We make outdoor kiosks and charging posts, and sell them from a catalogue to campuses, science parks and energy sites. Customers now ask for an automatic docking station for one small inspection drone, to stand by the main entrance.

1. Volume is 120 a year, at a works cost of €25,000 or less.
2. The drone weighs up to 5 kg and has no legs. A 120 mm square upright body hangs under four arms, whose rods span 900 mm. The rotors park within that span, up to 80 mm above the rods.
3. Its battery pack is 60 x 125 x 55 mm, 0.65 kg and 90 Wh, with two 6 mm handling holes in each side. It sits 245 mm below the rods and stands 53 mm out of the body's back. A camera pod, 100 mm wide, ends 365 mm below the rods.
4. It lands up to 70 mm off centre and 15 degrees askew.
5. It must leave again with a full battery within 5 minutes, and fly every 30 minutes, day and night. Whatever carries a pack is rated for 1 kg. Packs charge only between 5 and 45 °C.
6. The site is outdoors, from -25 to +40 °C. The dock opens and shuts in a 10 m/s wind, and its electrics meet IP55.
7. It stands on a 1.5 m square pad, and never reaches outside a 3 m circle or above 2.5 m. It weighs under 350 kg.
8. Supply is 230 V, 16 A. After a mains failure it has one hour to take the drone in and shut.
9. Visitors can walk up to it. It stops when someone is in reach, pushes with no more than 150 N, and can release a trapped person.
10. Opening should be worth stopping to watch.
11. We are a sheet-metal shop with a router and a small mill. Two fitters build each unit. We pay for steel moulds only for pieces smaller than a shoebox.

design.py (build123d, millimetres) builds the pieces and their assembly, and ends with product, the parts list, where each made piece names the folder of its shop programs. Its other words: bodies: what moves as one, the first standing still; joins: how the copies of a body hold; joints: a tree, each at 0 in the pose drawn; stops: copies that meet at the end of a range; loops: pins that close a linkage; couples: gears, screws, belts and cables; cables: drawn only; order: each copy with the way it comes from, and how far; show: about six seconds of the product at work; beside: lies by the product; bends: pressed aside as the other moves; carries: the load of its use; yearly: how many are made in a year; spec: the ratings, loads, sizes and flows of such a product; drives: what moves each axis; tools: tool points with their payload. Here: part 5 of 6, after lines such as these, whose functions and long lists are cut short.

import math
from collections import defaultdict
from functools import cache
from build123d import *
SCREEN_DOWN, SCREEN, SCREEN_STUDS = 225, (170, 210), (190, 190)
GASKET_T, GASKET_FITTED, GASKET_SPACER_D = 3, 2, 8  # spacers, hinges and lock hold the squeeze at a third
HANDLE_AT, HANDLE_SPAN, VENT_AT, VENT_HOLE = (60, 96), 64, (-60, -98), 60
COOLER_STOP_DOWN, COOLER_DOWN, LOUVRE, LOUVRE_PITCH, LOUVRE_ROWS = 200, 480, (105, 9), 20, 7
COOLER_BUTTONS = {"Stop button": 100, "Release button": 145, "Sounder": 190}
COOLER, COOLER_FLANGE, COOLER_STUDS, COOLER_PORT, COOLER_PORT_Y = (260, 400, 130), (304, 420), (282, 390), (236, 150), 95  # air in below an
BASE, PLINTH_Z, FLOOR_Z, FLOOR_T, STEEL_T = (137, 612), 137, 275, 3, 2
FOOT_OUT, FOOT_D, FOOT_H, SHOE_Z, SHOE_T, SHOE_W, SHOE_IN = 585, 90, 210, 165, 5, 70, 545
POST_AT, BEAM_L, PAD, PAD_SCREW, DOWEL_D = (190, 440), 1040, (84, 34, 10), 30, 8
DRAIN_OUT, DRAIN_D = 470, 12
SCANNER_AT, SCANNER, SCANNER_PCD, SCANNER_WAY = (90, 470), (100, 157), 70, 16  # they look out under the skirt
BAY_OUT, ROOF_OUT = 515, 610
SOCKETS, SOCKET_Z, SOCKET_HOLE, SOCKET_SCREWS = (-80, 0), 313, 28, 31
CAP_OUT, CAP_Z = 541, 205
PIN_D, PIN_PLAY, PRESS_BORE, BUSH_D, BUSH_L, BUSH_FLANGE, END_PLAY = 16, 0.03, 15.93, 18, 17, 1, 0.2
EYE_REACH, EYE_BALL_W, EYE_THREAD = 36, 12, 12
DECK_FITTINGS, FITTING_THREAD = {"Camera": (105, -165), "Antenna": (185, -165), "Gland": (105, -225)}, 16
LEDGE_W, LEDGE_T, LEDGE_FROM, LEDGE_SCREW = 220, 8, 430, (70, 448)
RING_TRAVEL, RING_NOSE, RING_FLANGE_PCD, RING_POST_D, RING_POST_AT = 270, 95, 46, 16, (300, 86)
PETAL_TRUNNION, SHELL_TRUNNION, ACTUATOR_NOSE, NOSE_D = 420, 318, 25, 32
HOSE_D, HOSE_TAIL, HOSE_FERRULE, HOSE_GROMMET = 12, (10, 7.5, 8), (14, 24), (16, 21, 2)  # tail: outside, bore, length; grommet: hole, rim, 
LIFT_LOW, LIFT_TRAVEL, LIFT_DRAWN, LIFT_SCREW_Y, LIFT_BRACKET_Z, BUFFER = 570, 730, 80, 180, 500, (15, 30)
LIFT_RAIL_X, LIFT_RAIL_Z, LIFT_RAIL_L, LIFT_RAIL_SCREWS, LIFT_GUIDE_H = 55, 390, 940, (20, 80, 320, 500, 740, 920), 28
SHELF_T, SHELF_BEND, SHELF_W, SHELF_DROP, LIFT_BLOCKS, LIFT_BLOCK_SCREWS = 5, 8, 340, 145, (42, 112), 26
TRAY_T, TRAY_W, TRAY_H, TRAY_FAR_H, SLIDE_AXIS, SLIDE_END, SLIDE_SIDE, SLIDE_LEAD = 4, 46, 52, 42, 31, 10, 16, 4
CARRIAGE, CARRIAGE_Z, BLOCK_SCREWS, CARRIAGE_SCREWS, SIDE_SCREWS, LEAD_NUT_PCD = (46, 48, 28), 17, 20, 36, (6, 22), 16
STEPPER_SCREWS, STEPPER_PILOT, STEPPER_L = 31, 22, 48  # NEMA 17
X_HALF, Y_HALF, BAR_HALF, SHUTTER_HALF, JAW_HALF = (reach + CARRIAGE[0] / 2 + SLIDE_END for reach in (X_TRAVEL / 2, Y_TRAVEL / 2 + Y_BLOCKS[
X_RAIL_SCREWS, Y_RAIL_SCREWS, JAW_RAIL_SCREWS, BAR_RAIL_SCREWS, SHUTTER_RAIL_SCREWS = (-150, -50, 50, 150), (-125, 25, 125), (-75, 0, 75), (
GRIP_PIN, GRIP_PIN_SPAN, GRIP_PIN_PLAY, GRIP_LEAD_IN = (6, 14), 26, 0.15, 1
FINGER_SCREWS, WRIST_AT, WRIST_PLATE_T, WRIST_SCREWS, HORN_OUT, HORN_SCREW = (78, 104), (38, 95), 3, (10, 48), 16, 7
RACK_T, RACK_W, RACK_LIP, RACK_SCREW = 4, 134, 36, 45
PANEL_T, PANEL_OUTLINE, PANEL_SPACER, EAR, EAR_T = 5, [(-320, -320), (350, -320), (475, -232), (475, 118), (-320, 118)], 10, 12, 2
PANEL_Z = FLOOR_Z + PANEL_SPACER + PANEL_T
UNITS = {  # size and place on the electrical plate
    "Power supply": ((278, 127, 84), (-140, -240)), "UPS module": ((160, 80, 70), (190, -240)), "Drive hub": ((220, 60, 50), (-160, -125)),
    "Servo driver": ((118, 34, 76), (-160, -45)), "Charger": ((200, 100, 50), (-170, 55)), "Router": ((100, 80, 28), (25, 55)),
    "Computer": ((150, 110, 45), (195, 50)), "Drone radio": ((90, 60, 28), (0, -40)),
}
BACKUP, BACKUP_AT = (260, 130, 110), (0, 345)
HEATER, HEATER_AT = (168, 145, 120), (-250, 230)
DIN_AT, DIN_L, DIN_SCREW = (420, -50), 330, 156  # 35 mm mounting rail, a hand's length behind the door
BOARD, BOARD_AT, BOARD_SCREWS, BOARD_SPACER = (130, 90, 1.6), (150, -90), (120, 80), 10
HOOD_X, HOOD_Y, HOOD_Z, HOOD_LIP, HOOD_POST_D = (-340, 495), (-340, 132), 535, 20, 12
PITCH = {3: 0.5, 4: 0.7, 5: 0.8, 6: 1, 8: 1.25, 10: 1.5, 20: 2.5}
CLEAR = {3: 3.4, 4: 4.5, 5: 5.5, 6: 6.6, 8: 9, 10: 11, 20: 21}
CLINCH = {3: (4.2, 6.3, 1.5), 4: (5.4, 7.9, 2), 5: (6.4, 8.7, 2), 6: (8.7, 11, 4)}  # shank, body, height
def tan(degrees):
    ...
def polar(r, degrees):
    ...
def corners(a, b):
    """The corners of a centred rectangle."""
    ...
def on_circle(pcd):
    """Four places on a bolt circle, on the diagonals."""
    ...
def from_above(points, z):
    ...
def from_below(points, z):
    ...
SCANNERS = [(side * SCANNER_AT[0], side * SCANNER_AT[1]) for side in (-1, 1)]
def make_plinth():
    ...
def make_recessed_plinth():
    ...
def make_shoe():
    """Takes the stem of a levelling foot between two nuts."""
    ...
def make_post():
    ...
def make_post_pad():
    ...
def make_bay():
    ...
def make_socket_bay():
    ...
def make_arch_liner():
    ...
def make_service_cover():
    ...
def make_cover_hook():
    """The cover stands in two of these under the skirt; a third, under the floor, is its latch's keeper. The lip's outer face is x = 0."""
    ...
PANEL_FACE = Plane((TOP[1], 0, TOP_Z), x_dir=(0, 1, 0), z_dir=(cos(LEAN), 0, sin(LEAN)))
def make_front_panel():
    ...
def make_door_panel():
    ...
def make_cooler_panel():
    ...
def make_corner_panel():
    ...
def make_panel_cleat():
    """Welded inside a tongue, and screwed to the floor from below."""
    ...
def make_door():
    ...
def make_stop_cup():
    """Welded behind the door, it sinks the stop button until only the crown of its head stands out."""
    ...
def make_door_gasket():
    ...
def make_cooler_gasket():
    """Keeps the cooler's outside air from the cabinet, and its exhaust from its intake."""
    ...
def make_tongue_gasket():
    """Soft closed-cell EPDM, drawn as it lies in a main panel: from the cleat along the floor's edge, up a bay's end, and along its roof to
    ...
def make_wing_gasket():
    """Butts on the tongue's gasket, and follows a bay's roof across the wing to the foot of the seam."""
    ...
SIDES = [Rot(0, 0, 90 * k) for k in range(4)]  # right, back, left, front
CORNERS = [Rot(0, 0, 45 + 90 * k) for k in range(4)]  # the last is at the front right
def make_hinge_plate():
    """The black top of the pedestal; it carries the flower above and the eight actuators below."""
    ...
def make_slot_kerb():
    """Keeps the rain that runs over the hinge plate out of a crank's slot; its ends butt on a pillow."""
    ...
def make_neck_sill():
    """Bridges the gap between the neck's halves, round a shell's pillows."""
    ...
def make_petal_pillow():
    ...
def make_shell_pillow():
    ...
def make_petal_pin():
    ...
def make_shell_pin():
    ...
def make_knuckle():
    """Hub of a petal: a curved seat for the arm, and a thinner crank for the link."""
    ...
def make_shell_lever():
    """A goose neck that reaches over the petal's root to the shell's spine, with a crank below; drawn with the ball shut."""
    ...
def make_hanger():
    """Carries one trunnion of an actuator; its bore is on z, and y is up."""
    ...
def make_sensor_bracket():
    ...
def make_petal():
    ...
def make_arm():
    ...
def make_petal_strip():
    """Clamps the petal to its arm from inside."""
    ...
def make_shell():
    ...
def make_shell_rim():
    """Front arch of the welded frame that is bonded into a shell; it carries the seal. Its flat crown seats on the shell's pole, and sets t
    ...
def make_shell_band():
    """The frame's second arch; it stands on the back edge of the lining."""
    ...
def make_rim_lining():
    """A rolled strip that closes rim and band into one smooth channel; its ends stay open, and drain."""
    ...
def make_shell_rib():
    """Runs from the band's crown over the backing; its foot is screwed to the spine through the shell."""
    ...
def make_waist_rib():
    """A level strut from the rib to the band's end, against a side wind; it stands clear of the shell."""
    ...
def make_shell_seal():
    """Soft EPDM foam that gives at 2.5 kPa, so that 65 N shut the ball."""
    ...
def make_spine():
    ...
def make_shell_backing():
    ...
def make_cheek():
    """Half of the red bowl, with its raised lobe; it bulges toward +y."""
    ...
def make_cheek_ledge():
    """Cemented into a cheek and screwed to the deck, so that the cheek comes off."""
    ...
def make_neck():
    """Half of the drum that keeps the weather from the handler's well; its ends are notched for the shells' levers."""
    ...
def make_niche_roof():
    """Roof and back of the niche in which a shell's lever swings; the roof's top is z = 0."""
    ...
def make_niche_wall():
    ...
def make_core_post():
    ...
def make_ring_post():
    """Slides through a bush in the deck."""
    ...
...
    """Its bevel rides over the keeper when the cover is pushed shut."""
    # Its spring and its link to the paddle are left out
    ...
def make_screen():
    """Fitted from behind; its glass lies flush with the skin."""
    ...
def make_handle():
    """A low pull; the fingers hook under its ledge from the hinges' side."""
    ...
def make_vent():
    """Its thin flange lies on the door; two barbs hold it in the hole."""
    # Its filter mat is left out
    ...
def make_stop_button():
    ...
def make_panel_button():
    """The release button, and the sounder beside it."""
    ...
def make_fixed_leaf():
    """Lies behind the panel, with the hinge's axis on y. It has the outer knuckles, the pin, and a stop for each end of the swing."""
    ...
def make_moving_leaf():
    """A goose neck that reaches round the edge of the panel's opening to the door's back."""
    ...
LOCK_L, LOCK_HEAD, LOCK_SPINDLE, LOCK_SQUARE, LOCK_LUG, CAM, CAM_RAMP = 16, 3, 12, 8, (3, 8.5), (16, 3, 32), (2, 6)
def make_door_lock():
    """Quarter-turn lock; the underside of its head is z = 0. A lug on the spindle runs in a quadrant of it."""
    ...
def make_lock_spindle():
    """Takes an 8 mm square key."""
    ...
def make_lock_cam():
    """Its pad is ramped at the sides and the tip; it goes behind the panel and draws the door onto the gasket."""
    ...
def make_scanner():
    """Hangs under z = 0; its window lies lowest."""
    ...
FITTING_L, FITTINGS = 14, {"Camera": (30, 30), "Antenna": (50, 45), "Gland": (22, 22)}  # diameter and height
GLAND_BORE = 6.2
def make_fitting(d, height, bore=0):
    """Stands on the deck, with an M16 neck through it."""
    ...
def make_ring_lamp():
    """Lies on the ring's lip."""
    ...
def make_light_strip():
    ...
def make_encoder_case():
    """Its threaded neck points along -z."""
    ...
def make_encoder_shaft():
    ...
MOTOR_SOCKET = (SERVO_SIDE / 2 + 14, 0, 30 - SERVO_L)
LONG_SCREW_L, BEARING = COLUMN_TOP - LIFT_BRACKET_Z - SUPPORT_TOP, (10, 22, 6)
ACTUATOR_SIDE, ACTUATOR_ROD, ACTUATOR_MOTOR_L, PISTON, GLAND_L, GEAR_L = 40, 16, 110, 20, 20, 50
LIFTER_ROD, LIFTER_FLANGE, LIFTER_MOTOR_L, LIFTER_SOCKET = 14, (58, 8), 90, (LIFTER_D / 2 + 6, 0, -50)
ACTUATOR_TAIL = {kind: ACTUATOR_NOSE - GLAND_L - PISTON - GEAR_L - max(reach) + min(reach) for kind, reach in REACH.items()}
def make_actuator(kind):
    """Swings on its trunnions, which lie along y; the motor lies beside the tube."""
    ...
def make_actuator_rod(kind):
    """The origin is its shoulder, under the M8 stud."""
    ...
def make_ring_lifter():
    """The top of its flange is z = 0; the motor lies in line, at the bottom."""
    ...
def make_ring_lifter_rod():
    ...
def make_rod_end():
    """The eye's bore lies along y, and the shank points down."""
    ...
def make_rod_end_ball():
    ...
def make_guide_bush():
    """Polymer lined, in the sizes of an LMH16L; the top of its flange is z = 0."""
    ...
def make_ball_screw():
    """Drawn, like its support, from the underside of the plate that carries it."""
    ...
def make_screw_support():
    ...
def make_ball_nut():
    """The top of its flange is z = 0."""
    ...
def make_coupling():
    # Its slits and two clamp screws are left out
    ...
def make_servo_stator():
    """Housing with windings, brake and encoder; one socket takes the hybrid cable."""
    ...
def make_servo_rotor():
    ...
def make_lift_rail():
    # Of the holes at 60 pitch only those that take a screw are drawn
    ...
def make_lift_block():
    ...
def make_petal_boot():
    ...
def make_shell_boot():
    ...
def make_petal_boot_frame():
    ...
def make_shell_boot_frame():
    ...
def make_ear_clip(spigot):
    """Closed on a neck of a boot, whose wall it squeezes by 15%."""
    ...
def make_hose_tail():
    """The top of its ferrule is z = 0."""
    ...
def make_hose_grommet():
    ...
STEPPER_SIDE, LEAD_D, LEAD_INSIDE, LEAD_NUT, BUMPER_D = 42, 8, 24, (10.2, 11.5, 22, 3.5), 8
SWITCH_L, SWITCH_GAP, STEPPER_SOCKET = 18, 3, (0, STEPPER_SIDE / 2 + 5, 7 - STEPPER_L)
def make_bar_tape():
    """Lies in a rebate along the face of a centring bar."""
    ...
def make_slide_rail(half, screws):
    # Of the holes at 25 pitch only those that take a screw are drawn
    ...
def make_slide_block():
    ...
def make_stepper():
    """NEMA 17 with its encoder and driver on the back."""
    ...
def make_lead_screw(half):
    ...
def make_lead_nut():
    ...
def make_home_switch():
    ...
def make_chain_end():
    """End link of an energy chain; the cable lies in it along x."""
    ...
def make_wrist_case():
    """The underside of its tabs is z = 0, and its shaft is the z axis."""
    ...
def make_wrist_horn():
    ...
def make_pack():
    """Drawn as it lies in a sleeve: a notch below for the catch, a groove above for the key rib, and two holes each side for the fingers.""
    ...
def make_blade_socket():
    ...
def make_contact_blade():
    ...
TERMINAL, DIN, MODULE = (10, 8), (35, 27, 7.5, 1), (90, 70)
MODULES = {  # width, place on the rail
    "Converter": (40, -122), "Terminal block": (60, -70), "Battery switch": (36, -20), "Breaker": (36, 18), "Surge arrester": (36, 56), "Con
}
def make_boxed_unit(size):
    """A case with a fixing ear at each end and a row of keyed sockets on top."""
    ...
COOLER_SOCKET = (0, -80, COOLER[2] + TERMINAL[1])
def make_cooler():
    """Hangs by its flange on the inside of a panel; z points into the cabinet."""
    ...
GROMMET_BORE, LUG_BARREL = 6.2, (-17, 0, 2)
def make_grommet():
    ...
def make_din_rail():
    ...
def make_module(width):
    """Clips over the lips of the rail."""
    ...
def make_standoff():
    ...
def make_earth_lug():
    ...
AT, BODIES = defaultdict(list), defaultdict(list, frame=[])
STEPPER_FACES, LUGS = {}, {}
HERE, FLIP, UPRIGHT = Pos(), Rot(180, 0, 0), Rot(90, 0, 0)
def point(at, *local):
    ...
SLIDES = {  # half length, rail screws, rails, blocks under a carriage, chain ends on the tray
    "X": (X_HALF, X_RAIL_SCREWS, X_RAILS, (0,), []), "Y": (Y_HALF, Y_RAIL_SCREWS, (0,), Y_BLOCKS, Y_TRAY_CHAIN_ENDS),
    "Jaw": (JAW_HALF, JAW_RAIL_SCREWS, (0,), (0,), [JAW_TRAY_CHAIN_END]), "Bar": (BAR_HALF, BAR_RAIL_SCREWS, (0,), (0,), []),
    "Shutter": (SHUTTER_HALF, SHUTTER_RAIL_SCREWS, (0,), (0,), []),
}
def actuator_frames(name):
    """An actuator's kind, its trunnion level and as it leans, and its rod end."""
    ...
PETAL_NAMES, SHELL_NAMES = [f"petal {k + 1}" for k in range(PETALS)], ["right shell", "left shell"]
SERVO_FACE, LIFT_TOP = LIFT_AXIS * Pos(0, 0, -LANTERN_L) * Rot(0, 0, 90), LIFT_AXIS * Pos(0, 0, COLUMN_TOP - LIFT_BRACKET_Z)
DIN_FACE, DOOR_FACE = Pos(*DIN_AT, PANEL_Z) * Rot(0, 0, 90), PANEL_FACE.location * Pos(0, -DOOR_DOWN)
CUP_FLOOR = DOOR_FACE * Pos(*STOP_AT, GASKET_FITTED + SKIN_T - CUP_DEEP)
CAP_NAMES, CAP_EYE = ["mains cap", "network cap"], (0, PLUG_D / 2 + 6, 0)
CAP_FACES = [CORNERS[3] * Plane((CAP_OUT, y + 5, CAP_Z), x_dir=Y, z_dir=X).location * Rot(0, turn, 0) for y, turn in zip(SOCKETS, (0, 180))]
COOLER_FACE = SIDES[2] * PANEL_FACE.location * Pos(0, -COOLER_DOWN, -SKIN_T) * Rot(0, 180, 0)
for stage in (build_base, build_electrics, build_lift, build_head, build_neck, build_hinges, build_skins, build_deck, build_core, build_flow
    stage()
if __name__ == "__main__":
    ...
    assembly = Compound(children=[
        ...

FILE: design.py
        *[at * make_plinth() for at in AT["Plinth"]],  # Plinth
        *[at * make_recessed_plinth() for at in AT["Recessed plinth"]],  # Recessed plinth
        *[at * make_shoe() for at in AT["Shoe"]],  # Shoe
        *[at * make_cover_hook() for at in AT["Cover hook"]],  # Cover hook
        *[at * make_bay() for at in AT["Bay"]],  # Bay
        *[at * make_socket_bay() for at in AT["Socket bay"]],  # Socket bay
        *[at * make_arch_liner() for at in AT["Arch liner"]],  # Arch liner
        *[at * make_post() for at in AT["Post"]],  # Post
        *[at * make_post_pad() for at in AT["Post pad"]],  # Post pad
        *[at * make_dowel(DOWEL_D, 2 * PAD[2]) for at in AT["Dowel"]],  # Dowel
        *[at * make_diamond_pin() for at in AT["Diamond pin"]],  # Diamond pin
        *[at * make_foot() for at in AT["Foot"]],  # Foot
        *[at * make_nut(*FOOT_NUT) for at in AT["Foot nut"]],  # Foot nut
        *[at * make_clinch_nut(3) for at in AT["Clinch nut M3"]],  # Clinch nut M3
        *[at * make_socket() for at in AT["Socket"]],  # Socket
        *[at * make_network_socket() for at in AT["Network socket"]],  # Network socket
        *[at * make_scanner() for at in AT["Scanner"]],  # Scanner
        *[at * make_electrical_plate() for at in AT["Electrical plate"]],  # Electrical plate
        *[at * make_hood_post() for at in AT["Hood post"]],  # Hood post
        *[at * make_boxed_unit(UNITS["Power supply"][0]) for at in AT["Power supply"]],  # Power supply
        *[at * make_boxed_unit(UNITS["UPS module"][0]) for at in AT["UPS module"]],  # UPS module
        *[at * make_boxed_unit(UNITS["Drive hub"][0]) for at in AT["Drive hub"]],  # Drive hub
        *[at * make_boxed_unit(UNITS["Servo driver"][0]) for at in AT["Servo driver"]],  # Servo driver
        *[at * make_boxed_unit(UNITS["Charger"][0]) for at in AT["Charger"]],  # Charger
        *[at * make_boxed_unit(UNITS["Router"][0]) for at in AT["Router"]],  # Router
        *[at * make_boxed_unit(UNITS["Computer"][0]) for at in AT["Computer"]],  # Computer
        *[at * make_boxed_unit(UNITS["Drone radio"][0]) for at in AT["Drone radio"]],  # Drone radio
        *[at * make_din_rail() for at in AT["Mounting rail"]],  # Mounting rail
        *[at * make_module(MODULES["Converter"][0]) for at in AT["Converter"]],  # Converter
        *[at * make_module(MODULES["Terminal block"][0]) for at in AT["Terminal block"]],  # Terminal block
        *[at * make_module(MODULES["Battery switch"][0]) for at in AT["Battery switch"]],  # Battery switch
        *[at * make_module(MODULES["Breaker"][0]) for at in AT["Breaker"]],  # Breaker
        *[at * make_module(MODULES["Surge arrester"][0]) for at in AT["Surge arrester"]],  # Surge arrester
        *[at * make_module(MODULES["Contactor"][0]) for at in AT["Contactor"]],  # Contactor
        *[at * make_module(MODULES["Safety relay"][0]) for at in AT["Safety relay"]],  # Safety relay
        *[at * make_standoff() for at in AT["Standoff"]],  # Standoff
        *[at * make_control_board() for at in AT["Control board"]],  # Control board
        *[at * make_tube(10, CLEAR[4], PANEL_SPACER) for at in AT["Spacer"]],  # Spacer
        *[at * make_boxed_unit(BACKUP) for at in AT["Backup battery"]],  # Backup battery
        *[at * make_boxed_unit(HEATER) for at in AT["Heater"]],  # Heater
        *[at * make_earth_lug() for at in AT["Earth lug"]],  # Earth lug
        *[at * make_hood() for at in AT["Hood"]],  # Hood
        *[at * make_column() for at in AT["Column"]],  # Column
        *[at * make_chain_end() for at in AT["Chain end"]],  # Chain end
        *[at * make_lift_block() for at in AT["Lift block"]],  # Lift block
        *[at * make_lift_rail() for at in AT["Lift rail"]],  # Lift rail
        *[at * make_lower_bracket() for at in AT["Lower bracket"]],  # Lower bracket
        *[at * make_buffer(*BUFFER, 4) for at in AT["Buffer"]],  # Buffer
        *[at * make_ball_screw() for at in AT["Long ball screw"]],  # Long ball screw
        *[at * make_ball_nut() for at in AT["Ball nut"]],  # Ball nut
        *[at * make_screw_support() for at in AT["Screw support"]],  # Screw support
        *[at * make_lantern() for at in AT["Lantern"]],  # Lantern
        *[at * make_coupling() for at in AT["Coupling"]],  # Coupling
        *[at * make_servo_stator() for at in AT["Servo stator"]],  # Servo stator
        *[at * make_servo_rotor() for at in AT["Servo rotor"]],  # Servo rotor
        *[at * make_nut_pad() for at in AT["Nut pad"]],  # Nut pad
        *[at * make_shelf() for at in AT["Shelf"]],  # Shelf
        *[at * make_tube(*WASHERS[4]) for at in AT["Washer"]],  # Washer
        *[at * make_tube(*WASHERS[5]) for at in AT["Washer M5"]],  # Washer M5
        *[at * make_stiff_nut() for at in AT["Stiff nut"]],  # Stiff nut
        *[at * make_tube(BEARING[1], 13.86, BEARING[2]) for at in AT["Bearing outer ring"]],  # Bearing outer ring
        *[at * make_tube(13.8, BEARING[0], BEARING[2]) for at in AT["Bearing inner ring"]],  # Bearing inner ring
        *[at * make_upper_bracket() for at in AT["Upper bracket"]],  # Upper bracket
        *[at * make_tube(*WASHERS[6]) for at in AT["Washer M6"]],  # Washer M6
        *[at * make_x_tray() for at in AT["X tray"]],  # X tray
        *[at * make_bush(LEAD_D, LEAD_D + 2, TRAY_T) for at in AT["Screw bush"]],  # Screw bush
        *[at * make_buffer(BUMPER_D, SLIDE_END, 3) for at in AT["Bumper"]],  # Bumper
        *[at * make_home_switch() for at in AT["Home switch"]],  # Home switch
        *[at * make_nut(*THIN_NUT) for at in AT["Switch nut"]],  # Switch nut
        *[at * make_slide_block() for at in AT["Slide block"]],  # Slide block
        *[at * make_slide_rail(X_HALF, X_RAIL_SCREWS) for at in AT["X rail"]],  # X rail
        *[at * make_tube(*SPRING_WASHER) for at in AT["Spring washer"]],  # Spring washer
        *[at * make_lead_nut() for at in AT["Lead nut"]],  # Lead nut
        *[at * make_stepper() for at in AT["Stepper"]],  # Stepper
        *[at * make_lead_screw(X_HALF) for at in AT["X screw"]],  # X screw
        *[at * make_carriage() for at in AT["Carriage"]],  # Carriage
        *[at * make_y_tray() for at in AT["Y tray"]],  # Y tray
        *[at * make_slide_rail(Y_HALF, Y_RAIL_SCREWS) for at in AT["Y rail"]],  # Y rail
        *[at * make_lead_screw(Y_HALF) for at in AT["Y screw"]],  # Y screw
        *[at * make_long_carriage() for at in AT["Long carriage"]],  # Long carriage
        *[at * make_jaw_tray() for at in AT["Jaw tray"]],  # Jaw tray
        *[at * make_slide_rail(JAW_HALF, JAW_RAIL_SCREWS) for at in AT["Jaw rail"]],  # Jaw rail
        *[at * make_lead_nut() for at in AT["Right-hand nut"]],  # Right-hand nut
        *[at * make_lead_nut() for at in AT["Left-hand nut"]],  # Left-hand nut
        *[at * make_stepper() for at in AT["Jaw stepper"]],  # Jaw stepper
        *[at * make_lead_screw(JAW_HALF) for at in AT["Jaw screw"]],  # Jaw screw
        *[at * make_finger() for at in AT["Finger"]],  # Finger
        *[at * make_dowel(*GRIP_PIN) for at in AT["Grip pin"]],  # Grip pin
        *[at * make_finger_foot() for at in AT["Finger foot"]],  # Finger foot
        *[at * make_wrist_plate() for at in AT["Wrist plate"]],  # Wrist plate
        *[at * make_wrist_case() for at in AT["Wrist servo"]],  # Wrist servo
        *[at * make_wrist_horn() for at in AT["Wrist horn"]],  # Wrist horn
        *[at * make_support_arm() for at in AT["Support arm"]],  # Support arm
        *[at * make_hinge_plate() for at in AT["Hinge plate"]],  # Hinge plate
        *[at * make_grommet() for at in AT["Grommet"]],  # Grommet
        *[at * make_core_post() for at in AT["Core post"]],  # Core post
        *[at * make_rack() for at in AT["Rack"]],  # Rack
        *[at * make_sleeve() for at in AT["Sleeve"]],  # Sleeve
        *[at * make_blade_socket() for at in AT["Blade socket"]],  # Blade socket
        *[at * make_contact_blade() for at in AT["Contact blade"]],  # Contact blade
        *[at * make_pack() for at in AT["Battery pack"]],  # Battery pack
        *[at * make_actuator("Shell") for at in AT["Shell actuator"]],  # Shell actuator
        *[at * make_actuator_rod("Shell") for at in AT["Shell actuator rod"]],  # Shell actuator rod
        *[at * make_nut(*THIN_NUT) for at in AT["Lock nut"]],  # Lock nut
        *[at * make_rod_end() for at in AT["Rod end"]],  # Rod end
        *[at * make_rod_end_ball() for at in AT["Rod end ball"]],  # Rod end ball
        *[at * make_hanger() for at in AT["Hanger"]],  # Hanger
        *[at * make_bush(PIN_D, BUSH_D, BUSH_L) for at in AT["Hinge bush"]],  # Hinge bush
        *[at * make_actuator("Petal") for at in AT["Petal actuator"]],  # Petal actuator
        *[at * make_actuator_rod("Petal") for at in AT["Petal actuator rod"]],  # Petal actuator rod
        *[at * make_petal_boot() for at in AT["Petal boot"]],  # Petal boot
        *[at * make_shell_boot() for at in AT["Shell boot"]],  # Shell boot
        *[at * make_petal_boot_frame() for at in AT["Petal boot frame"]],  # Petal boot frame
        *[at * make_shell_boot_frame() for at in AT["Shell boot frame"]],  # Shell boot frame
        *[at * make_ear_clip(NOSE_D) for at in AT["Nose clip"]],  # Nose clip
        *[at * make_ear_clip(HOSE_TAIL[0]) for at in AT["Spout clip"]],  # Spout clip
        *[at * make_hose_tail() for at in AT["Hose tail"]],  # Hose tail
        *[at * make_hose_grommet() for at in AT["Hose grommet"]],  # Hose grommet
        *[at * make_shell_lever() for at in AT["Shell lever"]],  # Shell lever
        *[at * make_shell_pin() for at in AT["Shell pin"]],  # Shell pin
        *[at * make_set_screw() for at in AT["Set screw"]],  # Set screw
        *[at * make_shell_pillow() for at in AT["Shell pillow"]],  # Shell pillow
        *[at * make_niche_roof() for at in AT["Niche roof"]],  # Niche roof
        *[at * make_niche_wall() for at in AT["Niche wall"]],  # Niche wall
        *[at * make_neck() for at in AT["Neck"]],  # Neck
        *[at * make_light_strip() for at in AT["Light strip"]],  # Light strip
        *[at * make_neck_sill() for at in AT["Neck sill"]],  # Neck sill
        *[at * make_slot_kerb() for at in AT["Slot kerb"]],  # Slot kerb
        *[at * make_knuckle() for at in AT["Knuckle"]],  # Knuckle
        *[at * make_petal_pin() for at in AT["Petal pin"]],  # Petal pin
        *[at * make_petal_pillow() for at in AT["Petal pillow"]],  # Petal pillow
        *[at * make_sensor_bracket() for at in AT["Sensor bracket"]],  # Sensor bracket
        *[at * make_encoder_shaft() for at in AT["Encoder shaft"]],  # Encoder shaft
        *[at * make_encoder_case() for at in AT["Encoder case"]],  # Encoder case
        *[at * make_nut(*SENSOR_NUT) for at in AT["Encoder nut"]],  # Encoder nut
        *[at * make_corner_panel() for at in AT["Corner panel"]],  # Corner panel

        *[at * make_clinch_nut(5) for at in AT["Clinch nut M5"]],  # Clinch nut M5
        *[at * make_stud() for at in AT["Stud"]],  # Stud
        *[at * make_nut(*STUD_NUT) for at in AT["Stud nut"]],  # Stud nut
        *[at * make_door_panel() for at in AT["Door panel"]],  # Door panel
        *[at * make_panel_cleat() for at in AT["Panel cleat"]],  # Panel cleat
        *[at * make_clinch_nut(6) for at in AT["Clinch nut M6"]],  # Clinch nut M6
        *[at * make_tongue_gasket() for at in AT["Tongue gasket"]],  # Tongue gasket
        *[at * make_wing_gasket() for at in AT["Wing gasket"]],  # Wing gasket
        *[at * make_screen() for at in AT["Screen"]],  # Screen
        *[at * make_door() for at in AT["Door"]],  # Door
        *[at * make_stop_cup() for at in AT["Stop cup"]],  # Stop cup
        *[at * make_handle() for at in AT["Handle"]],  # Handle
        *[at * make_vent() for at in AT["Vent"]],  # Vent
        *[at * make_stop_button() for at in AT["Stop button"]],  # Stop button
        *[at * make_nut(*PANEL_NUT) for at in AT["Stop button nut"]],  # Stop button nut
        *[at * make_door_lock() for at in AT["Door lock"]],  # Door lock
        *[at * make_lock_spindle() for at in AT["Lock spindle"]],  # Lock spindle
        *[at * make_fixed_leaf() for at in AT["Fixed leaf"]],  # Fixed leaf
        *[at * make_moving_leaf() for at in AT["Moving leaf"]],  # Moving leaf
        *[at * make_door_gasket() for at in AT["Door gasket"]],  # Door gasket
        *[at * make_lock_cam() for at in AT["Lock cam"]],  # Lock cam
        *[at * make_front_panel() for at in AT["Front panel"]],  # Front panel
        *[at * make_cooler_panel() for at in AT["Cooler panel"]],  # Cooler panel
        *[at * make_panel_button() for at in AT["Release button"]],  # Release button
        *[at * make_panel_button() for at in AT["Sounder"]],  # Sounder
        *[at * make_cooler_gasket() for at in AT["Cooler gasket"]],  # Cooler gasket
        *[at * make_tube(GASKET_SPACER_D, CLEAR[5], GASKET_FITTED) for at in AT["Gasket spacer"]],  # Gasket spacer
        *[at * make_cooler() for at in AT["Cooler"]],  # Cooler
        *[at * make_deck() for at in AT["Deck"]],  # Deck
        *[at * make_hatch_kerb() for at in AT["Hatch kerb"]],  # Hatch kerb
        *[at * make_fitting(*FITTINGS["Camera"]) for at in AT["Camera"]],  # Camera
        *[at * make_nut(*FITTING_NUT) for at in AT["Fitting nut"]],  # Fitting nut
        *[at * make_fitting(*FITTINGS["Antenna"]) for at in AT["Antenna"]],  # Antenna
        *[at * make_fitting(*FITTINGS["Gland"], GLAND_BORE) for at in AT["Gland"]],  # Gland
        *[at * make_bar_tray() for at in AT["Bar tray"]],  # Bar tray
        *[at * make_slide_rail(BAR_HALF, BAR_RAIL_SCREWS) for at in AT["Bar rail"]],  # Bar rail
        *[at * make_lead_screw(BAR_HALF) for at in AT["Bar screw"]],  # Bar screw
        *[at * make_slide_cover() for at in AT["Slide cover"]],  # Slide cover
        *[at * make_shutter_tray() for at in AT["Shutter tray"]],  # Shutter tray
        *[at * make_slide_rail(SHUTTER_HALF, SHUTTER_RAIL_SCREWS) for at in AT["Shutter rail"]],  # Shutter rail
        *[at * make_lead_screw(SHUTTER_HALF) for at in AT["Shutter screw"]],  # Shutter screw
        *[at * make_shutter_cover() for at in AT["Shutter cover"]],  # Shutter cover
        *[at * make_shutter() for at in AT["Shutter"]],  # Shutter
        *[at * make_pusher() for at in AT["Pusher"]],  # Pusher
        *[at * make_centring_bar() for at in AT["Centring bar"]],  # Centring bar
        *[at * make_bar_tape() for at in AT["Bar tape"]],  # Bar tape
        *[at * make_guide_bush() for at in AT["Guide bush"]],  # Guide bush
        *[at * make_ring_lifter() for at in AT["Ring lifter"]],  # Ring lifter
        *[at * make_ring_lifter_rod() for at in AT["Ring lifter rod"]],  # Ring lifter rod
        *[at * make_cheek() for at in AT["Cheek"]],  # Cheek
        *[at * make_cheek_ledge() for at in AT["Cheek ledge"]],  # Cheek ledge
        *[at * make_tube(LIMITER_D, WIDE_WASHER[1], LEDGE_T) for at in AT["Ledge sleeve"]],  # Ledge sleeve
        *[at * make_collar_sleeve() for at in AT["Collar sleeve"]],  # Collar sleeve
        *[at * make_tube(*WIDE_WASHER) for at in AT["Wide washer"]],  # Wide washer
        *[at * make_landing_ring() for at in AT["Landing ring"]],  # Landing ring
        *[at * make_ring_lamp() for at in AT["Ring lamp"]],  # Ring lamp
        *[at * make_ring_post() for at in AT["Ring post"]],  # Ring post
        *[at * make_shell() for at in AT["Shell"]],  # Shell
        *[at * make_shell_rim() for at in AT["Shell rim"]],  # Shell rim
        *[at * make_rim_lining() for at in AT["Rim lining"]],  # Rim lining
        *[at * make_shell_band() for at in AT["Shell band"]],  # Shell band
        *[at * make_shell_rib() for at in AT["Shell rib"]],  # Shell rib
        *[at * make_waist_rib() for at in AT["Waist rib"]],  # Waist rib
        *[at * make_shell_backing() for at in AT["Shell backing"]],  # Shell backing
        *[at * make_shell_seal() for at in AT["Shell seal"]],  # Shell seal
        *[at * make_spine() for at in AT["Spine"]],  # Spine
        *[at * make_arm() for at in AT["Arm"]],  # Arm
        *[at * make_petal() for at in AT["Petal"]],  # Petal
        *[at * make_petal_strip() for at in AT["Petal strip"]],  # Petal strip
        *[at * make_plug() for at in AT["Plug"]],  # Plug
        *[at * make_network_plug() for at in AT["Network plug"]],  # Network plug
        *[at * make_dust_cap(MAINS_THREAD) for at in AT["Dust cap"]],  # Dust cap
        *[at * make_cap_seal() for at in AT["Cap seal"]],  # Cap seal
        *[at * make_dust_cap(NETWORK_THREAD) for at in AT["Network cap"]],  # Network cap
        *[at * make_service_cover() for at in AT["Service cover"]],  # Service cover
        *[at * make_latch() for at in AT["Latch"]],  # Latch
        *[at * make_latch_bolt() for at in AT["Latch bolt"]],  # Latch bolt
        *[at * make_button_screw(5, 8) for at in AT["Button screw M5x8"]],  # Button screw M5x8
        *[at * make_button_screw(5, 10) for at in AT["Button screw M5x10"]],  # Button screw M5x10
        *[at * make_button_screw(5, 12) for at in AT["Button screw M5x12"]],  # Button screw M5x12
        *[at * make_button_screw(5, 16) for at in AT["Button screw M5x16"]],  # Button screw M5x16
        *[at * make_button_screw(5, 20) for at in AT["Button screw M5x20"]],  # Button screw M5x20
        *[at * make_button_screw(6, 16) for at in AT["Button screw M6x16"]],  # Button screw M6x16
        *[at * make_cap_screw(3, 6) for at in AT["Cap screw M3x6"]],  # Cap screw M3x6
        *[at * make_cap_screw(3, 8) for at in AT["Cap screw M3x8"]],  # Cap screw M3x8
        *[at * make_cap_screw(3, 12) for at in AT["Cap screw M3x12"]],  # Cap screw M3x12
        *[at * make_cap_screw(4, 6) for at in AT["Cap screw M4x6"]],  # Cap screw M4x6
        *[at * make_cap_screw(4, 8) for at in AT["Cap screw M4x8"]],  # Cap screw M4x8
        *[at * make_cap_screw(4, 10) for at in AT["Cap screw M4x10"]],  # Cap screw M4x10
        *[at * make_cap_screw(4, 12) for at in AT["Cap screw M4x12"]],  # Cap screw M4x12
        *[at * make_cap_screw(4, 16) for at in AT["Cap screw M4x16"]],  # Cap screw M4x16
        *[at * make_cap_screw(4, 20) for at in AT["Cap screw M4x20"]],  # Cap screw M4x20
        *[at * make_cap_screw(4, 30) for at in AT["Cap screw M4x30"]],  # Cap screw M4x30
        *[at * make_cap_screw(5, 8) for at in AT["Cap screw M5x8"]],  # Cap screw M5x8
        *[at * make_cap_screw(5, 10) for at in AT["Cap screw M5x10"]],  # Cap screw M5x10
        *[at * make_cap_screw(5, 12) for at in AT["Cap screw M5x12"]],  # Cap screw M5x12
        *[at * make_cap_screw(5, 16) for at in AT["Cap screw M5x16"]],  # Cap screw M5x16
        *[at * make_cap_screw(5, 25) for at in AT["Cap screw M5x25"]],  # Cap screw M5x25
        *[at * make_cap_screw(6, 12) for at in AT["Cap screw M6x12"]],  # Cap screw M6x12
        *[at * make_cap_screw(6, 16) for at in AT["Cap screw M6x16"]],  # Cap screw M6x16
        *[at * make_cap_screw(6, 25) for at in AT["Cap screw M6x25"]],  # Cap screw M6x25
        *[at * make_cap_screw(6, 30) for at in AT["Cap screw M6x30"]],  # Cap screw M6x30
        *[at * make_cap_screw(6, 35) for at in AT["Cap screw M6x35"]],  # Cap screw M6x35
        *[at * make_cap_screw(8, 20) for at in AT["Cap screw M8x20"]],  # Cap screw M8x20
        *[at * make_cap_screw(8, 30) for at in AT["Cap screw M8x30"]],  # Cap screw M8x30
        *[at * make_cap_screw(10, 25) for at in AT["Cap screw M10x25"]],  # Cap screw M10x25
        *[at * make_flat_screw(3, 6) for at in AT["Flat screw M3x6"]],  # Flat screw M3x6
        *[at * make_flat_screw(4, 8) for at in AT["Flat screw M4x8"]],  # Flat screw M4x8
        *[at * make_flat_screw(4, 12) for at in AT["Flat screw M4x12"]],  # Flat screw M4x12
        *[at * make_flat_screw(5, 16) for at in AT["Flat screw M5x16"]],  # Flat screw M5x16
        *[at * make_flat_screw(5, 20) for at in AT["Flat screw M5x20"]],  # Flat screw M5x20
        *[at * make_flat_screw(5, 30) for at in AT["Flat screw M5x30"]],  # Flat screw M5x30
        *[at * make_flat_screw(6, 30) for at in AT["Flat screw M6x30"]],  # Flat screw M6x30
        *[at * make_flat_screw(8, 30) for at in AT["Flat screw M8x30"]],  # Flat screw M8x30
    ])


# ---------------------------------------------------------------- product

STEEL, STAINLESS, SHEET_ALLOY, ALLOY = "mild steel S235", "stainless steel 303", "aluminium 5052-H32", "aluminium 6061-T6"
WHITE, BLACK, CLEAR_ANODISED = "#ecebe6 paint", "black paint", "aluminium"
MADE = [
    (STEEL, BLACK, ["Floor", "Beam", "Plinth", "Recessed plinth", "Shoe", "Cover hook", "Bay", "Socket bay", "Arch liner", "Post", "Post pad"]),
    (STEEL, "#24302f paint", ["Service cover"]),
    (SHEET_ALLOY, WHITE, ["Front panel", "Door panel", "Cooler panel", "Corner panel", "Panel cleat", "Door", "Stop cup", "Arm", "Spine"]),
    (SHEET_ALLOY, BLACK, ["Neck", "Niche roof", "Niche wall", "Landing ring", "Sensor bracket"]),
    (SHEET_ALLOY, "#7f97a3 paint", ["Petal strip"]),
    (SHEET_ALLOY, "grey paint", ["Shell rim", "Rim lining", "Shell band", "Shell rib", "Waist rib", "Shell backing"]),
    (SHEET_ALLOY, "dark grey paint", ["Deck", "Shutter", "Slide cover", "Shutter cover"]),
    (SHEET_ALLOY, CLEAR_ANODISED, ["Electrical plate", "Hood", "Rack"]),
    (STEEL, "zinc steel", ["Shelf"]),
    (SHEET_ALLOY, CLEAR_ANODISED, ["X tray", "Y tray", "Jaw tray", "Bar tray", "Shutter tray", "Wrist plate", "Support arm"]),
    (ALLOY, "black anodised aluminium", ["Hinge plate", "Knuckle", "Shell lever", "Petal pillow", "Shell pillow", "Core post", "Ring post"]),
    (ALLOY, CLEAR_ANODISED, ["Hanger", "Hood post", "Column", "Lower bracket", "Upper bracket", "Lantern", "Carriage", "Long carriage", "Finger", "Finger foot", "Pusher", "Centring bar"]),
    (STAINLESS, "stainless steel", ["Petal pin", "Shell pin"]),
    ("PC", "clear", ["Petal"]),
    ("ASA", "#ecebe6 plastic", ["Shell"]),
    ("ASA", "#8f1222 plastic", ["Cheek"]),
    ("ABS", "grey plastic", ["Cheek ledge"]),
    ("foam", "black rubber", ["Shell seal", "Door gasket", "Cooler gasket"]),
    ("rubber EPDM", "black rubber", ["Slot kerb", "Neck sill", "Hatch kerb", "Nut pad"]),
    ("PC-ABS V0", "dark grey plastic", ["Sleeve"]),
    ("FR4", "green plastic", ["Control board"]),
    ("rubber EPDM", "black rubber", ["Petal boot", "Shell boot"]),
    (ALLOY, CLEAR_ANODISED, ["Petal boot frame", "Shell boot frame"]),
    ("foam", "black rubber", ["Tongue gasket", "Wing gasket"]),
]
STANDARD = {
    "Dowel": "ISO2338 8x20", "Grip pin": "ISO2338 6x14", "Foot nut": "ISO4032 M20", "Lock nut": "ISO4035 M8", "Switch nut": "ISO4035 M8x1", "Encoder nut": "ISO4035 M10x0.75",
    "Stiff nut": "ISO7040 M5", "Stud": "STUD M4x10", "Stud nut": "ISO4032 M4", "Set screw": "ISO4026 M5x10",
    "Washer": "ISO7089 M4", "Washer M5": "ISO7089 M5", "Washer M6": "ISO7089 M6", "Bearing outer ring": "BEARING 6900", "Bearing inner ring": "BEARING 6900",
    **{f"Clinch nut M{size}": f"CLINCH M{size}" for size in CLINCH},
    **{name: {"Cap": "ISO4762", "Button": "ISO7380", "Flat": "ISO10642"}[name.split()[0]] + " " + name.split()[2] for name in AT if " screw M" in name},
}


def thread(male, size, at, length, pitch=None):
    """A thread that runs down from a place."""
    return {"male": male, "d": size, "pitch": pitch or PITCH[size], "from": point(at), "to": point(at, 0, 0, -length)}


def tapped(size, places, depth):
    return [thread(False, size, at, depth) for at in places]


def bought(name, finish, grams, threads=(), **more):
    return {"bought": name, "finish": finish, "grams": grams, **({"threads": list(threads)} if threads else {}), **more}


SERVO = "servo motor 48 V 200 W 0.64 N m, IP65, 60 mm flange, with power-off brake and absolute encoder"
ACTUATORS = {  # name, and the grams of case and rod
    "Petal": ("trunnion linear actuator 48 V 750 N, 97 mm, IP66, with CAN driver, absolute position, force limit and power-off brake", 1475, 200),
    "Shell": ("trunnion linear actuator 48 V 1250 N, 120 mm, IP66, with CAN driver, absolute position, force limit and power-off brake", 1600, 250),
}
LIFTER = "in-line linear actuator 24 V 150 N, 270 mm, IP66, with flange, CAN driver and self-locking screw"
DOOR_HINGE_UNIT, DOOR_LOCK = "concealed goose-neck friction hinge, 1 N m, with a stop at 100 degrees", "quarter-turn lock 22 mm with detent and 8 mm square drive, IP65"
COVER_LATCH = "flush snap-in paddle latch with sprung bolt"
BALL_SCREW = "ball screw 16 x 5 with flange nut and FK12 support"
STEPPER = "NEMA 17 closed-loop stepper 24 V 1.5 A, IP65, with CAN driver, Tr8x4 lead screw and nut"
JAW_STEPPER = "NEMA 17 closed-loop stepper 24 V 1.5 A with CAN driver, right- and left-hand Tr8x4 lead screw and two nuts"
SLIDE_GUIDE, LIFT_GUIDE = "linear guide MGN12 with H block", "linear guide HGR15 with HGH15CA blocks"
ROD_END, ENCODER, WRIST = "stainless rod end M8", "absolute shaft encoder 24 V, 22 mm, IP67", "standard-size CAN servo 24 V 2 N m"
BLADE_SOCKET = "five-blade socket for a drone battery, 30 A: plus, minus, thermistor and SMBus"
BOUGHT = {
    "Foot": bought("levelling foot M20 x 210 with anchor lug", "stainless steel", 950, [thread(True, 20, Pos(0, 0, FOOT_H), FOOT_H - FOOT_HEX[1])]),
    "Socket": bought("mains flange socket size 28, IP67, 250 V 25 A, three pins", "zinc steel", 70, [thread(True, MAINS_THREAD, Pos(0, 0, SOCKET_H), 10, 1.5)]),
    "Plug": bought("mains cable plug size 28, IP67, 250 V 25 A", "zinc steel", 110, [thread(False, MAINS_THREAD, FLIP, PLUG_ON, 1.5)]),
    "Dust cap": bought("dust cap M30 on a chain", "zinc steel", 25),
    "Network socket": bought("RJ45 flange socket with M32 coupling, IP67", "zinc steel", 60, [thread(True, NETWORK_THREAD, Pos(0, 0, SOCKET_H), 10, 1.5)]),
    "Network plug": bought("RJ45 cable plug with M32 coupling, IP67", "zinc steel", 80, [thread(False, NETWORK_THREAD, FLIP, PLUG_ON, 1.5)]),
    "Network cap": bought("dust cap M32 on a chain", "zinc steel", 25),
    "Cap seal": bought("sealing disc of a dust cap", "#8f1222 rubber", 4, material="silicone"),
    "Latch": bought(COVER_LATCH, "grey plastic", 40, material="PA6"),
    "Latch bolt": bought(COVER_LATCH, "grey plastic", 5, material="PA6"),
    "Fixed leaf": bought(DOOR_HINGE_UNIT, "zinc steel", 85),
    "Moving leaf": bought(DOOR_HINGE_UNIT, "zinc steel", 100),
    "Door lock": bought(DOOR_LOCK, WHITE, 40, [thread(True, PANEL_NUT[0], HERE, LOCK_L, 1)]),
    "Lock spindle": bought(DOOR_LOCK, WHITE, 15, tapped(5, from_below([(0, 0)], -LOCK_L - CAM[1]), 9)),
    "Lock cam": bought(DOOR_LOCK, "zinc steel", 20),
    "Release button": bought("push button 22 mm, two normally open contacts, 24 V, IP65", "blue plastic", 40, [thread(True, STOP_THREAD, HERE, 14, 1)]),
    "Sounder": bought("panel sounder 22 mm, 24 V 0.5 W, IP65", "black plastic", 30, [thread(True, STOP_THREAD, HERE, 14, 1)]),
    "Scanner": bought("outdoor safety laser scanner 24 V 7 W, 275 degrees, IP67", "black plastic", 1100, tapped(5, from_above(on_circle(SCANNER_PCD), 0), 10)),
    "Camera": bought("landing camera with infrared beacon, M16 mount, 2 W over Ethernet, IP67", "black plastic", 60, [thread(True, FITTING_THREAD, HERE, FITTING_L, 1.5)]),
    "Antenna": bought("RTK, cellular and drone-link antenna, M16 mount, IP67", "black plastic", 110, [thread(True, FITTING_THREAD, HERE, FITTING_L, 1.5)]),
    "Gland": bought("cable gland M16 with long thread", "black plastic", 12, [thread(True, FITTING_THREAD, HERE, FITTING_L, 1.5)]),
    "Fitting nut": bought("lock nut M16 x 1.5", "black plastic", 2, [thread(False, FITTING_THREAD, Pos(0, 0, FITTING_NUT[2]), FITTING_NUT[2], 1.5)]),
    "Ring lamp": bought("sealed LED marker 24 V 0.5 W, red", "#c0281e plastic", 5, material="silicone"),
    "Screen": bought("7 inch outdoor touch panel 24 V 8 W with flange gasket, IP65", "black plastic", 900),
    "Handle": bought("ledge handle 100 mm", WHITE, 40, tapped(5, from_below([(0, -HANDLE_SPAN / 2), (0, HANDLE_SPAN / 2)], 0), 10)),
    "Vent": bought("round snap-in filter vent for a 60 mm hole, IP55", "black plastic", 15, material="PA6"),
    "Stop button": bought("emergency stop button 22 mm, two normally closed contacts, IP65", "#c0281e plastic", 60, [thread(True, STOP_THREAD, HERE, 14, 1)]),
    "Stop button nut": bought("panel nut M22 x 1", "black plastic", 4, [thread(False, STOP_THREAD, Pos(0, 0, 5), 5, 1)]),
    "Light strip": bought("sealed LED strip 24 V 8 W, cyan", "#19c8f0 plastic", 90, material="silicone"),
    "Encoder case": bought(ENCODER, "stainless steel", 70, [thread(True, SENSOR_NUT[0], HERE, 9, 0.75)]),
    "Encoder shaft": bought(ENCODER, "stainless steel", 22),
    "Hinge bush": bought("flanged polymer bush 16 x 18 x 17", "dark grey plastic", 2, material="acetal (POM)"),
    "Rod end": bought(ROD_END, "stainless steel", 30, tapped(8, from_below([(0, 0)], -EYE_REACH), EYE_THREAD + 5)),
    "Rod end ball": bought(ROD_END, "stainless steel", 10),
    **{kind + " actuator": bought(unit, BLACK, grams) for kind, (unit, grams, _) in ACTUATORS.items()},
    **{kind + " actuator rod": bought(unit, "stainless steel", grams, [thread(True, 8, Pos(0, 0, THIN_NUT[2] + EYE_THREAD), THIN_NUT[2] + EYE_THREAD)]) for kind, (unit, _, grams) in ACTUATORS.items()},
    "Ring lifter": bought(LIFTER, BLACK, 700, tapped(5, from_above(on_circle(RING_FLANGE_PCD), 0), LIFTER_FLANGE[1])),
    "Ring lifter rod": bought(LIFTER, "black anodised aluminium", 120, tapped(6, [HERE], 16)),
    "Guide bush": bought("flanged polymer linear bush 16 x 28 x 70", "black anodised aluminium", 90),
    "Diamond pin": bought("diamond locating pin 8 m6 x 20", "stainless steel", 6),
    "Wide washer": bought("wide washer ISO 7093 M5", "stainless steel", 1.5),
    "Ledge sleeve": bought("compression limiter 8 x 5.3 x 8", "stainless steel", 2),
    "Collar sleeve": bought("flanged compression limiter 8 x 5.3 x 7", "stainless steel", 4),
    "Chain end": bought("end link of a miniature energy chain", "black plastic", 2, material="PA6"),
    "Long ball screw": bought(BALL_SCREW, "steel", 1350),
    "Ball nut": bought(BALL_SCREW, "steel", 190),
    "Screw support": bought(BALL_SCREW, "blackened steel", 230),
    "Coupling": bought("clamp coupling 30 x 30, 12 N m, bores 10 and 14", "aluminium", 50),
    "Servo stator": bought(SERVO, BLACK, 1100),
    "Servo rotor": bought(SERVO, "steel", 350),
    "Lift rail": bought(LIFT_GUIDE, "steel", 1450),
    "Lift block": bought(LIFT_GUIDE, "steel", 180, tapped(4, from_above(corners(LIFT_BLOCK_SCREWS, LIFT_BLOCK_SCREWS), LIFT_GUIDE_H), 5)),
    "Buffer": bought("rubber buffer 15 x 30 with M4 stud", "black rubber", 8, [thread(True, 4, HERE, 5)]),
    "Bumper": bought("rubber buffer 8 x 10 with M3 stud", "black rubber", 1, [thread(True, 3, HERE, 4)]),
    **{kind + " rail": bought(SLIDE_GUIDE, "steel", round(1.3 * half)) for kind, (half, *_) in SLIDES.items()},
    **{kind + " screw": bought(JAW_STEPPER if kind == "Jaw" else STEPPER, "stainless steel", round(0.8 * half)) for kind, (half, *_) in SLIDES.items()},
    "Slide block": bought(SLIDE_GUIDE, "steel", 54, tapped(3, from_above(corners(BLOCK_SCREWS, BLOCK_SCREWS), CARRIAGE_Z - TRAY_T), 3.5)),
    **{name: bought(unit, BLACK, 300, tapped(3, from_above(corners(STEPPER_SCREWS, STEPPER_SCREWS), 0), 4.5)) for name, unit in (("Stepper", STEPPER), ("Jaw stepper", JAW_STEPPER))},
    "Lead nut": bought(STEPPER, "brass", 12),
    "Right-hand nut": bought(JAW_STEPPER, "brass", 12),
    "Left-hand nut": bought(JAW_STEPPER, "brass", 12),
    "Spring washer": bought("spring washer DIN 7980 M3", "stainless steel", 0.1),
    "Bar tape": bought("self-adhesive UHMW-PE tape 8 x 0.5", "#ecebe6 plastic", 1.2),
    "Screw bush": bought("flanged polymer bush 8 x 10 x 4", "dark grey plastic", 1, material="acetal (POM)"),
    "Home switch": bought("short inductive switch M8 x 1, 24 V, 4 mm on all metals", "brass", 8, [thread(True, 8, HERE, SWITCH_L, 1)]),
    "Wrist servo": bought(WRIST, "black plastic", 55),
    "Wrist horn": bought(WRIST, "aluminium", 6, tapped(3, from_above([(0, -HORN_SCREW), (0, HORN_SCREW)], HORN_OUT), 5)),
    "Battery pack": bought("drone battery 22.2 V 90 Wh with protection, balancer, thermistor and SMBus gauge", "dark grey plastic", 650, prop=True),
    "Blade socket": bought(BLADE_SOCKET, "black plastic", 10),
    "Contact blade": bought(BLADE_SOCKET, "brass", 2.5, material="brass C260"),
    "Power supply": bought("power supply 230 V to 48 V 1500 W with fan", "aluminium", 2600),
    "Servo driver": bought("servo driver 48 V 20 A with CAN, brake output and safe torque off", "black plastic", 300),
    "UPS module": bought("DC UPS module 48 V 40 A with 54.6 V 3 A charger, ideal diodes and battery fuse", "aluminium", 650),
    "Drive hub": bought("48 V and CAN hub with nine fused ports, 8 x 6 A and 20 A", "black plastic", 400),
    "Charger": bought("four-channel battery charger 48 V 480 W with thermistor inputs, SMBus and USB", "aluminium", 1100),
    "Drone radio": bought("drone link and RTK base receiver 24 V 8 W", "aluminium", 200),
    "Router": bought("cellular router 24 V 6 W", "dark grey plastic", 250),
    "Computer": bought("fanless computer 24 V 25 W", "aluminium", 900),
    "Backup battery": bought("backup battery 48 V 12 Ah with protection and thermistor", "black plastic", 6500),
    "Heater": bought("PTC fan heater 230 V 1200 W with thermostat and thermal fuse", "aluminium", 1200),
    "Cooler": bought("flange-mounted cabinet air conditioner 230 V 400 W, IP55", "light grey paint", 12000),
    "Mounting rail": bought("35 mm mounting rail", "zinc steel", 95),
    "Breaker": bought("residual current breaker and mains switch 230 V 16 A", "light grey plastic", 200),
    "Battery switch": bought("lockable two-pole battery isolator 48 V 63 A", "#c0281e plastic", 180),
    "Surge arrester": bought("surge arrester type 2, 230 V", "light grey plastic", 220),
    "Contactor": bought("contactor 48 V 63 A, coil 24 V", "light grey plastic", 350),
    "Safety relay": bought("configurable safety relay 24 V for two stop buttons, two scanners and a release button", "yellow plastic", 180),
    "Converter": bought("converter 48 V to 24 V 240 W", "aluminium", 550),
    "Terminal block": bought("fuse terminals 48 V: 32 A, 16 A and 10 A", "grey plastic", 200),
    "Spacer": bought("spacer 10 x 4.5 x 10", "aluminium", 2),
    "Standoff": bought("hexagon standoff M3 x 10, male and female", "brass", 2, [thread(True, 3, HERE, 5), thread(False, 3, Pos(0, 0, BOARD_SPACER), 6)]),
    "Gasket spacer": bought("spacer 8 x 5.5 x 2", "stainless steel", 0.4),
    "Grommet": bought("membrane grommet for an 11 mm hole and cables of 3 to 6 mm", "black rubber", 2, material="rubber EPDM"),
    "Nose clip": bought("stepless ear hose clip 37.6 x 7", "stainless steel", 4),
    "Spout clip": bought("stepless ear hose clip 14.5 x 7", "stainless steel", 2),
    "Hose tail": bought("hose tail 10 mm, crimped on a drain hose 12 x 9", "stainless steel", 14),
    "Hose grommet": bought("grommet for a 16 mm hole in 3 mm sheet and a 12 mm hose", "black rubber", 1.5, material="rubber EPDM"),
    "Earth lug": bought("ring terminal M4 for 2.5 mm2", "copper", 2),
}

# The control board's plugs, from its middle
BOARD_PLUGS = {
    "supply": (-45, -34), "safety": (-20, -34), "computer": (5, -34), "drivers": (30, -34),
    "handler": (-45, 34), "bars": (-18, 34), "encoder": (9, 34), "lights": (30, 34), "panel": (42, 34),
}
CABLES, EARTH_WIRE = [], "#9fb51e plastic"


def cable(d, *way, finish="black rubber", bend=3.6):
    """A cable along straight legs, with bends of so many diameters' radius; each point is (x, y, z) on the frame, or (body, point)."""
    bodies, points = zip(*[(p[0], Vector(p[1])) if isinstance(p[0], str) else ("frame", Vector(p)) for p in way])
    legs = [(b - a).normalized() for a, b in zip(points, points[1:])]
    through = [(bodies[0], points[0], legs[0])]
    for body, corner, before, after in zip(bodies[1:], points[1:], legs, legs[1:]):
        reach = bend * d * tan(before.get_angle(after) / 2)
        through += [(body, corner - before * reach, before), (body, corner + after * reach, after)]
    through.append((bodies[-1], points[-1], legs[-1]))
    CABLES.append({"d": d, "finish": finish, "through": [[body, [round(v, 2) for v in at], [round(v, 4) for v in way]] for body, at, way in through]})


def over(end, z):
    return end[0], end[1], z


def hop(d, a, b, z, *via, finish="black rubber"):
    """From one socket up to a height, across, and down into another."""
    cable(d, a, over(a, z), *[(*p, z) for p in via], over(b, z), b, finish=finish)


def unit_socket(name, along=0):
    size, (x, y) = UNITS[name]
    return x + along, y, PANEL_Z + size[2] + TERMINAL[1]


def module_terminal(name, side, aside=0):
    """side is 1 toward the door."""
    return DIN_AT[0] + side * (MODULE[0] / 2 - 10), DIN_AT[1] + MODULES[name][1] + aside, PANEL_Z + 45


def board_plug(name, aside=0):
    return BOARD_AT[0] + BOARD_PLUGS[name][0] + aside, BOARD_AT[1] + BOARD_PLUGS[name][1], PANEL_Z + BOARD_SPACER + BOARD[2]


def on_slide(name, x, y, z):
    """A point beside a slide's tray; x is measured from its motor's face."""
    body, at, half = STEPPER_FACES[name]
    return body, point(at, half + TRAY_T + x, y, z)


def stepper_socket(name, side, up, out=0):
    return on_slide(name, -STEPPER_SOCKET[2], side * (STEPPER_SOCKET[1] + out), SLIDE_AXIS + up)


HOOD_FRONT, HOOD_BACK, HOOD_LEFT, OVER_HOOD = HOOD_Y[0] - 22, HOOD_Y[1] + 22, HOOD_X[0] - 22, HOOD_Z + 60


def round_hood(start, z, edge):
    """From a socket up to a height, and out beyond the hood's edge; rising there, it leads no drip in."""
    return [start, over(start, z), (*edge, z)]


def wire_site():
    bay, plug_end = CORNERS[3], BAY_OUT + SOCKET_H - PLUG_ON + PLUG_L
    mains, network = SOCKETS
    cable(11, *[point(bay, *p) for p in [(plug_end, mains, SOCKET_Z), (645, mains, SOCKET_Z), (670, -20, 5.6), (560, -300, 5.6), (400, -320, 5.6), (200, -240, 5.6)]], finish="#1c2a38 rubber")
    cable(7, *[point(bay, *p) for p in [(plug_end, network, SOCKET_Z), (625, network, SOCKET_Z), (625, -20, 230), (600, -200, 3.6), (200, -120, 3.6)]])
    for name, at, y in zip(CAP_NAMES, CAP_FACES, SOCKETS):
        cable(3, point(bay, BAY_OUT + SOCKET_FLANGE[1], y, SOCKET_Z - 18), point(bay, CAP_OUT - 4, y + 2, SOCKET_Z - 24), (name, point(at, *CAP_EYE)), finish="zinc steel")
    for d, y, end, z in ((9, mains, module_terminal("Breaker", -1), 400), (6, network, unit_socket("Router", 25), 430)):
        corner = point(bay, BAY_OUT - SOCKET_BACK - 34, y, SOCKET_Z)
        cable(d, point(bay, BAY_OUT - SOCKET_BACK, y, SOCKET_Z), corner, over(corner, z), over(end, z), end)

def wire_supply():
    backup, heater = (BACKUP_AT[0] + 110, BACKUP_AT[1], FLOOR_Z + BACKUP[2] + TERMINAL[1]), (HEATER_AT[0], HEATER_AT[1] - 65, FLOOR_Z + HEATER[2] + TERMINAL[1])
    hop(4, module_terminal("Breaker", 1, 8), module_terminal("Surge arrester", 1, 8), 365)
    hop(8, module_terminal("Breaker", 1, -10), unit_socket("Power supply", 110), 420)
    hop(7, module_terminal("Surge arrester", 1, -8), heater, 465, (60, 110), (-200, 110))
    tap_off, drain = module_terminal("Surge arrester", -1, -8), polar(DRAIN_OUT, 135)
    cable(7, *round_hood(tap_off, 408, (-380, -120)), point(COOLER_FACE * Pos(COOLER_SOCKET), 0, 0, GASKET_FITTED + 60), point(COOLER_FACE * Pos(COOLER_SOCKET), 0, 0, GASKET_FITTED))
    outlet = [point(COOLER_FACE, 100, 30 - COOLER[1] / 2, GASKET_FITTED + COOLER[2] + out) for out in (0, 40)]
    cable(8, *outlet, (*drain, FLOOR_Z + 35), (*drain, FLOOR_Z - 20), finish="grey rubber")  # the cooler's condensate hose
    for d, a, b, z, *via in (
        (11, unit_socket("Power supply", 80), unit_socket("UPS module", -55), 440),
        (11, backup, module_terminal("Battery switch", 1), 450, (250, 250)),
        (11, module_terminal("Battery switch", -1), unit_socket("UPS module", 0), 426),
        (11, unit_socket("UPS module", 55), module_terminal("Terminal block", -1, -15), 412),
        (10, module_terminal("Terminal block", 1, 20), module_terminal("Contactor", 1, 10), 402),
        (10, module_terminal("Contactor", -1, -10), unit_socket("Drive hub", 92), 416),
        (7, module_terminal("Terminal block", 1, 0), module_terminal("Converter", 1), 372),
        (8, module_terminal("Terminal block", -1, 15), unit_socket("Charger", 80), 404),
    ):
        hop(d, a, b, z, *via, finish="red rubber")
    hop(3, module_terminal("Safety relay", -1, -7), module_terminal("Contactor", -1, 4), 355)
    hop(3, module_terminal("Converter", 1, -14), module_terminal("Safety relay", 1, -7), 355)
    hop(6, module_terminal("Converter", -1, -12), board_plug("supply"), 372)
    hop(6, module_terminal("Converter", -1, 4), unit_socket("Computer", 58), 380)
    hop(6, module_terminal("Safety relay", -1, 0), board_plug("safety"), 368)
    hop(4, board_plug("computer"), unit_socket("Computer", 10), 372)
    hop(5, unit_socket("Computer", -58), unit_socket("Router", 0), 372)
    hop(5, unit_socket("Computer", -44), unit_socket("Drone radio", 25), 366)
    hop(4, unit_socket("Computer", -30), unit_socket("Charger", 55), 380)
    for k, at in enumerate(AT["Sleeve"]):
        x, y, z = point(at, 0, 0, -RACK_T - 4)
        cable(6, *round_hood(unit_socket("Charger", 20 * k - 80), 432, (x / 2, HOOD_FRONT)), (x / 2, HOOD_FRONT, OVER_HOOD), (x, -230, OVER_HOOD + 60), (x, -230, z), (x, y, z))


def wire_earth():
    def lead(name, out=25, up=30):
        """From a lug's barrel, along its sheet and away from it."""
        return [point(LUGS[name] * Pos(LUG_BARREL), *p) for p in ((0, 0, 0), (-out, 0, 0), (-out, 0, up))]

    earth = module_terminal("Surge arrester", -1, 8)
    cable(4, *lead("mains", 30, 113), over(earth, 390), earth, finish=EARTH_WIRE)
    for k in range(len(SIDES)):
        for skin in ("panel", "corner"):
            cable(3, *lead(f"{skin} {k + 1}", 20, 130), *lead(f"floor {k + 1}", 25, 90)[::-1], finish=EARTH_WIRE)
    cable(3, *[("door", p) for p in lead("door", 20, 50)], ("door", point(DOOR_FACE, -60, 70, -60)), point(DOOR_FACE, -60, 20, -140), *lead("panel 1", 14, 60)[::-1], finish=EARTH_WIRE)
    cable(3, *lead("hinge plate", 15, 300), *lead("floor 4", 25, 120)[::-1], finish=EARTH_WIRE)


def wire_drives():
    """Each drive has its own fused port of the hub."""
    hop(4, board_plug("drivers"), unit_socket("Drive hub", 78), 394)
    hop(8, unit_socket("Drive hub", 62), unit_socket("Servo driver", 38), 410)
    out, _, z = MOTOR_SOCKET
    socket, corner = point(SERVO_FACE, out + 1, 0, z + 12), point(SERVO_FACE, out + 42, 0, z + 12)
    cable(8, *round_hood(unit_socket("Servo driver", -38), 418, corner[:2]), corner, socket)
    for k, name in enumerate([*PETAL_NAMES, *SHELL_NAMES]):
        kind, _, leaning, _ = actuator_frames(name)
        socket, lead = (point(leaning, -ACTUATOR_SIDE, 0, ACTUATOR_TAIL[kind] - 10 - out) for out in (0, 26))
        x, y, z = lead
        if y > HOOD_BACK:
            way = [(x, y)]
        elif y < HOOD_Y[0] / 2:
            way = [(x, HOOD_FRONT), (x, HOOD_FRONT, OVER_HOOD)]
        elif kind == "Petal":
            way = [(x, HOOD_BACK), (x, HOOD_BACK, OVER_HOOD), (x, y, OVER_HOOD)]
        else:
            way = [(x * 0.85, HOOD_BACK + 20), (x * 0.85, HOOD_BACK + 20, OVER_HOOD), (x, HOOD_BACK + 20, z)]
        cable(6, *round_hood(unit_socket("Drive hub", 46 - 18 * k), 446, way[0]), *way[1:], (name + " actuator", lead), (name + " actuator", socket))


def wire_panels():
    left = SIDES[2] * PANEL_FACE.location
    slack = [point(DOOR_FACE, *p) for p in ((-170, -70, -120), (-170, 10, -120), (-80, 10, -90))]  # a free loop behind the hinges lets the door open wide
    cable(5, *round_hood(module_terminal("Safety relay", 1, 7), 380, (480, 0)), *slack, ("door", point(CUP_FLOOR, 0, 0, -STOP_BACK - 24)), ("door", point(CUP_FLOOR, 0, 0, -STOP_BACK)))
    relay = lambda z: round_hood(module_terminal("Safety relay", -1, 7), z, (360, 0))
    board = lambda z, aside: [board_plug("panel", aside), over(board_plug("panel", aside), z)]
    leads = ((5, "Stop button", 0, relay(396)), (5, "Release button", -4, relay(402)), (4, "Release button", 4, board(396, 2)), (4, "Sounder", 0, board(402, -2)))
    for k, (d, name, aside, start) in enumerate(leads):
        edge, (lead, end) = (-420, -200 - 8 * k), (point(left, COOLER_BUTTONS[name] + aside, -COOLER_STOP_DOWN, -STOP_BACK - out) for out in (24, 0))
        cable(d, *start, (*edge, start[-1][2]), (*edge, lead[2] - 30), lead, end)
    screen = [point(PANEL_FACE.location, 70, -SCREEN_DOWN, -SCREEN_DEEP - out) for out in (30, 0)]
    cable(5, *round_hood(unit_socket("Computer", 40), 396, (440, HOOD_BACK)), (440, HOOD_BACK, 740), *screen)
    for x, y in SCANNERS:
        hop(6, module_terminal("Safety relay", -1, 4), (x, y, FLOOR_Z - FLOOR_T), 456)
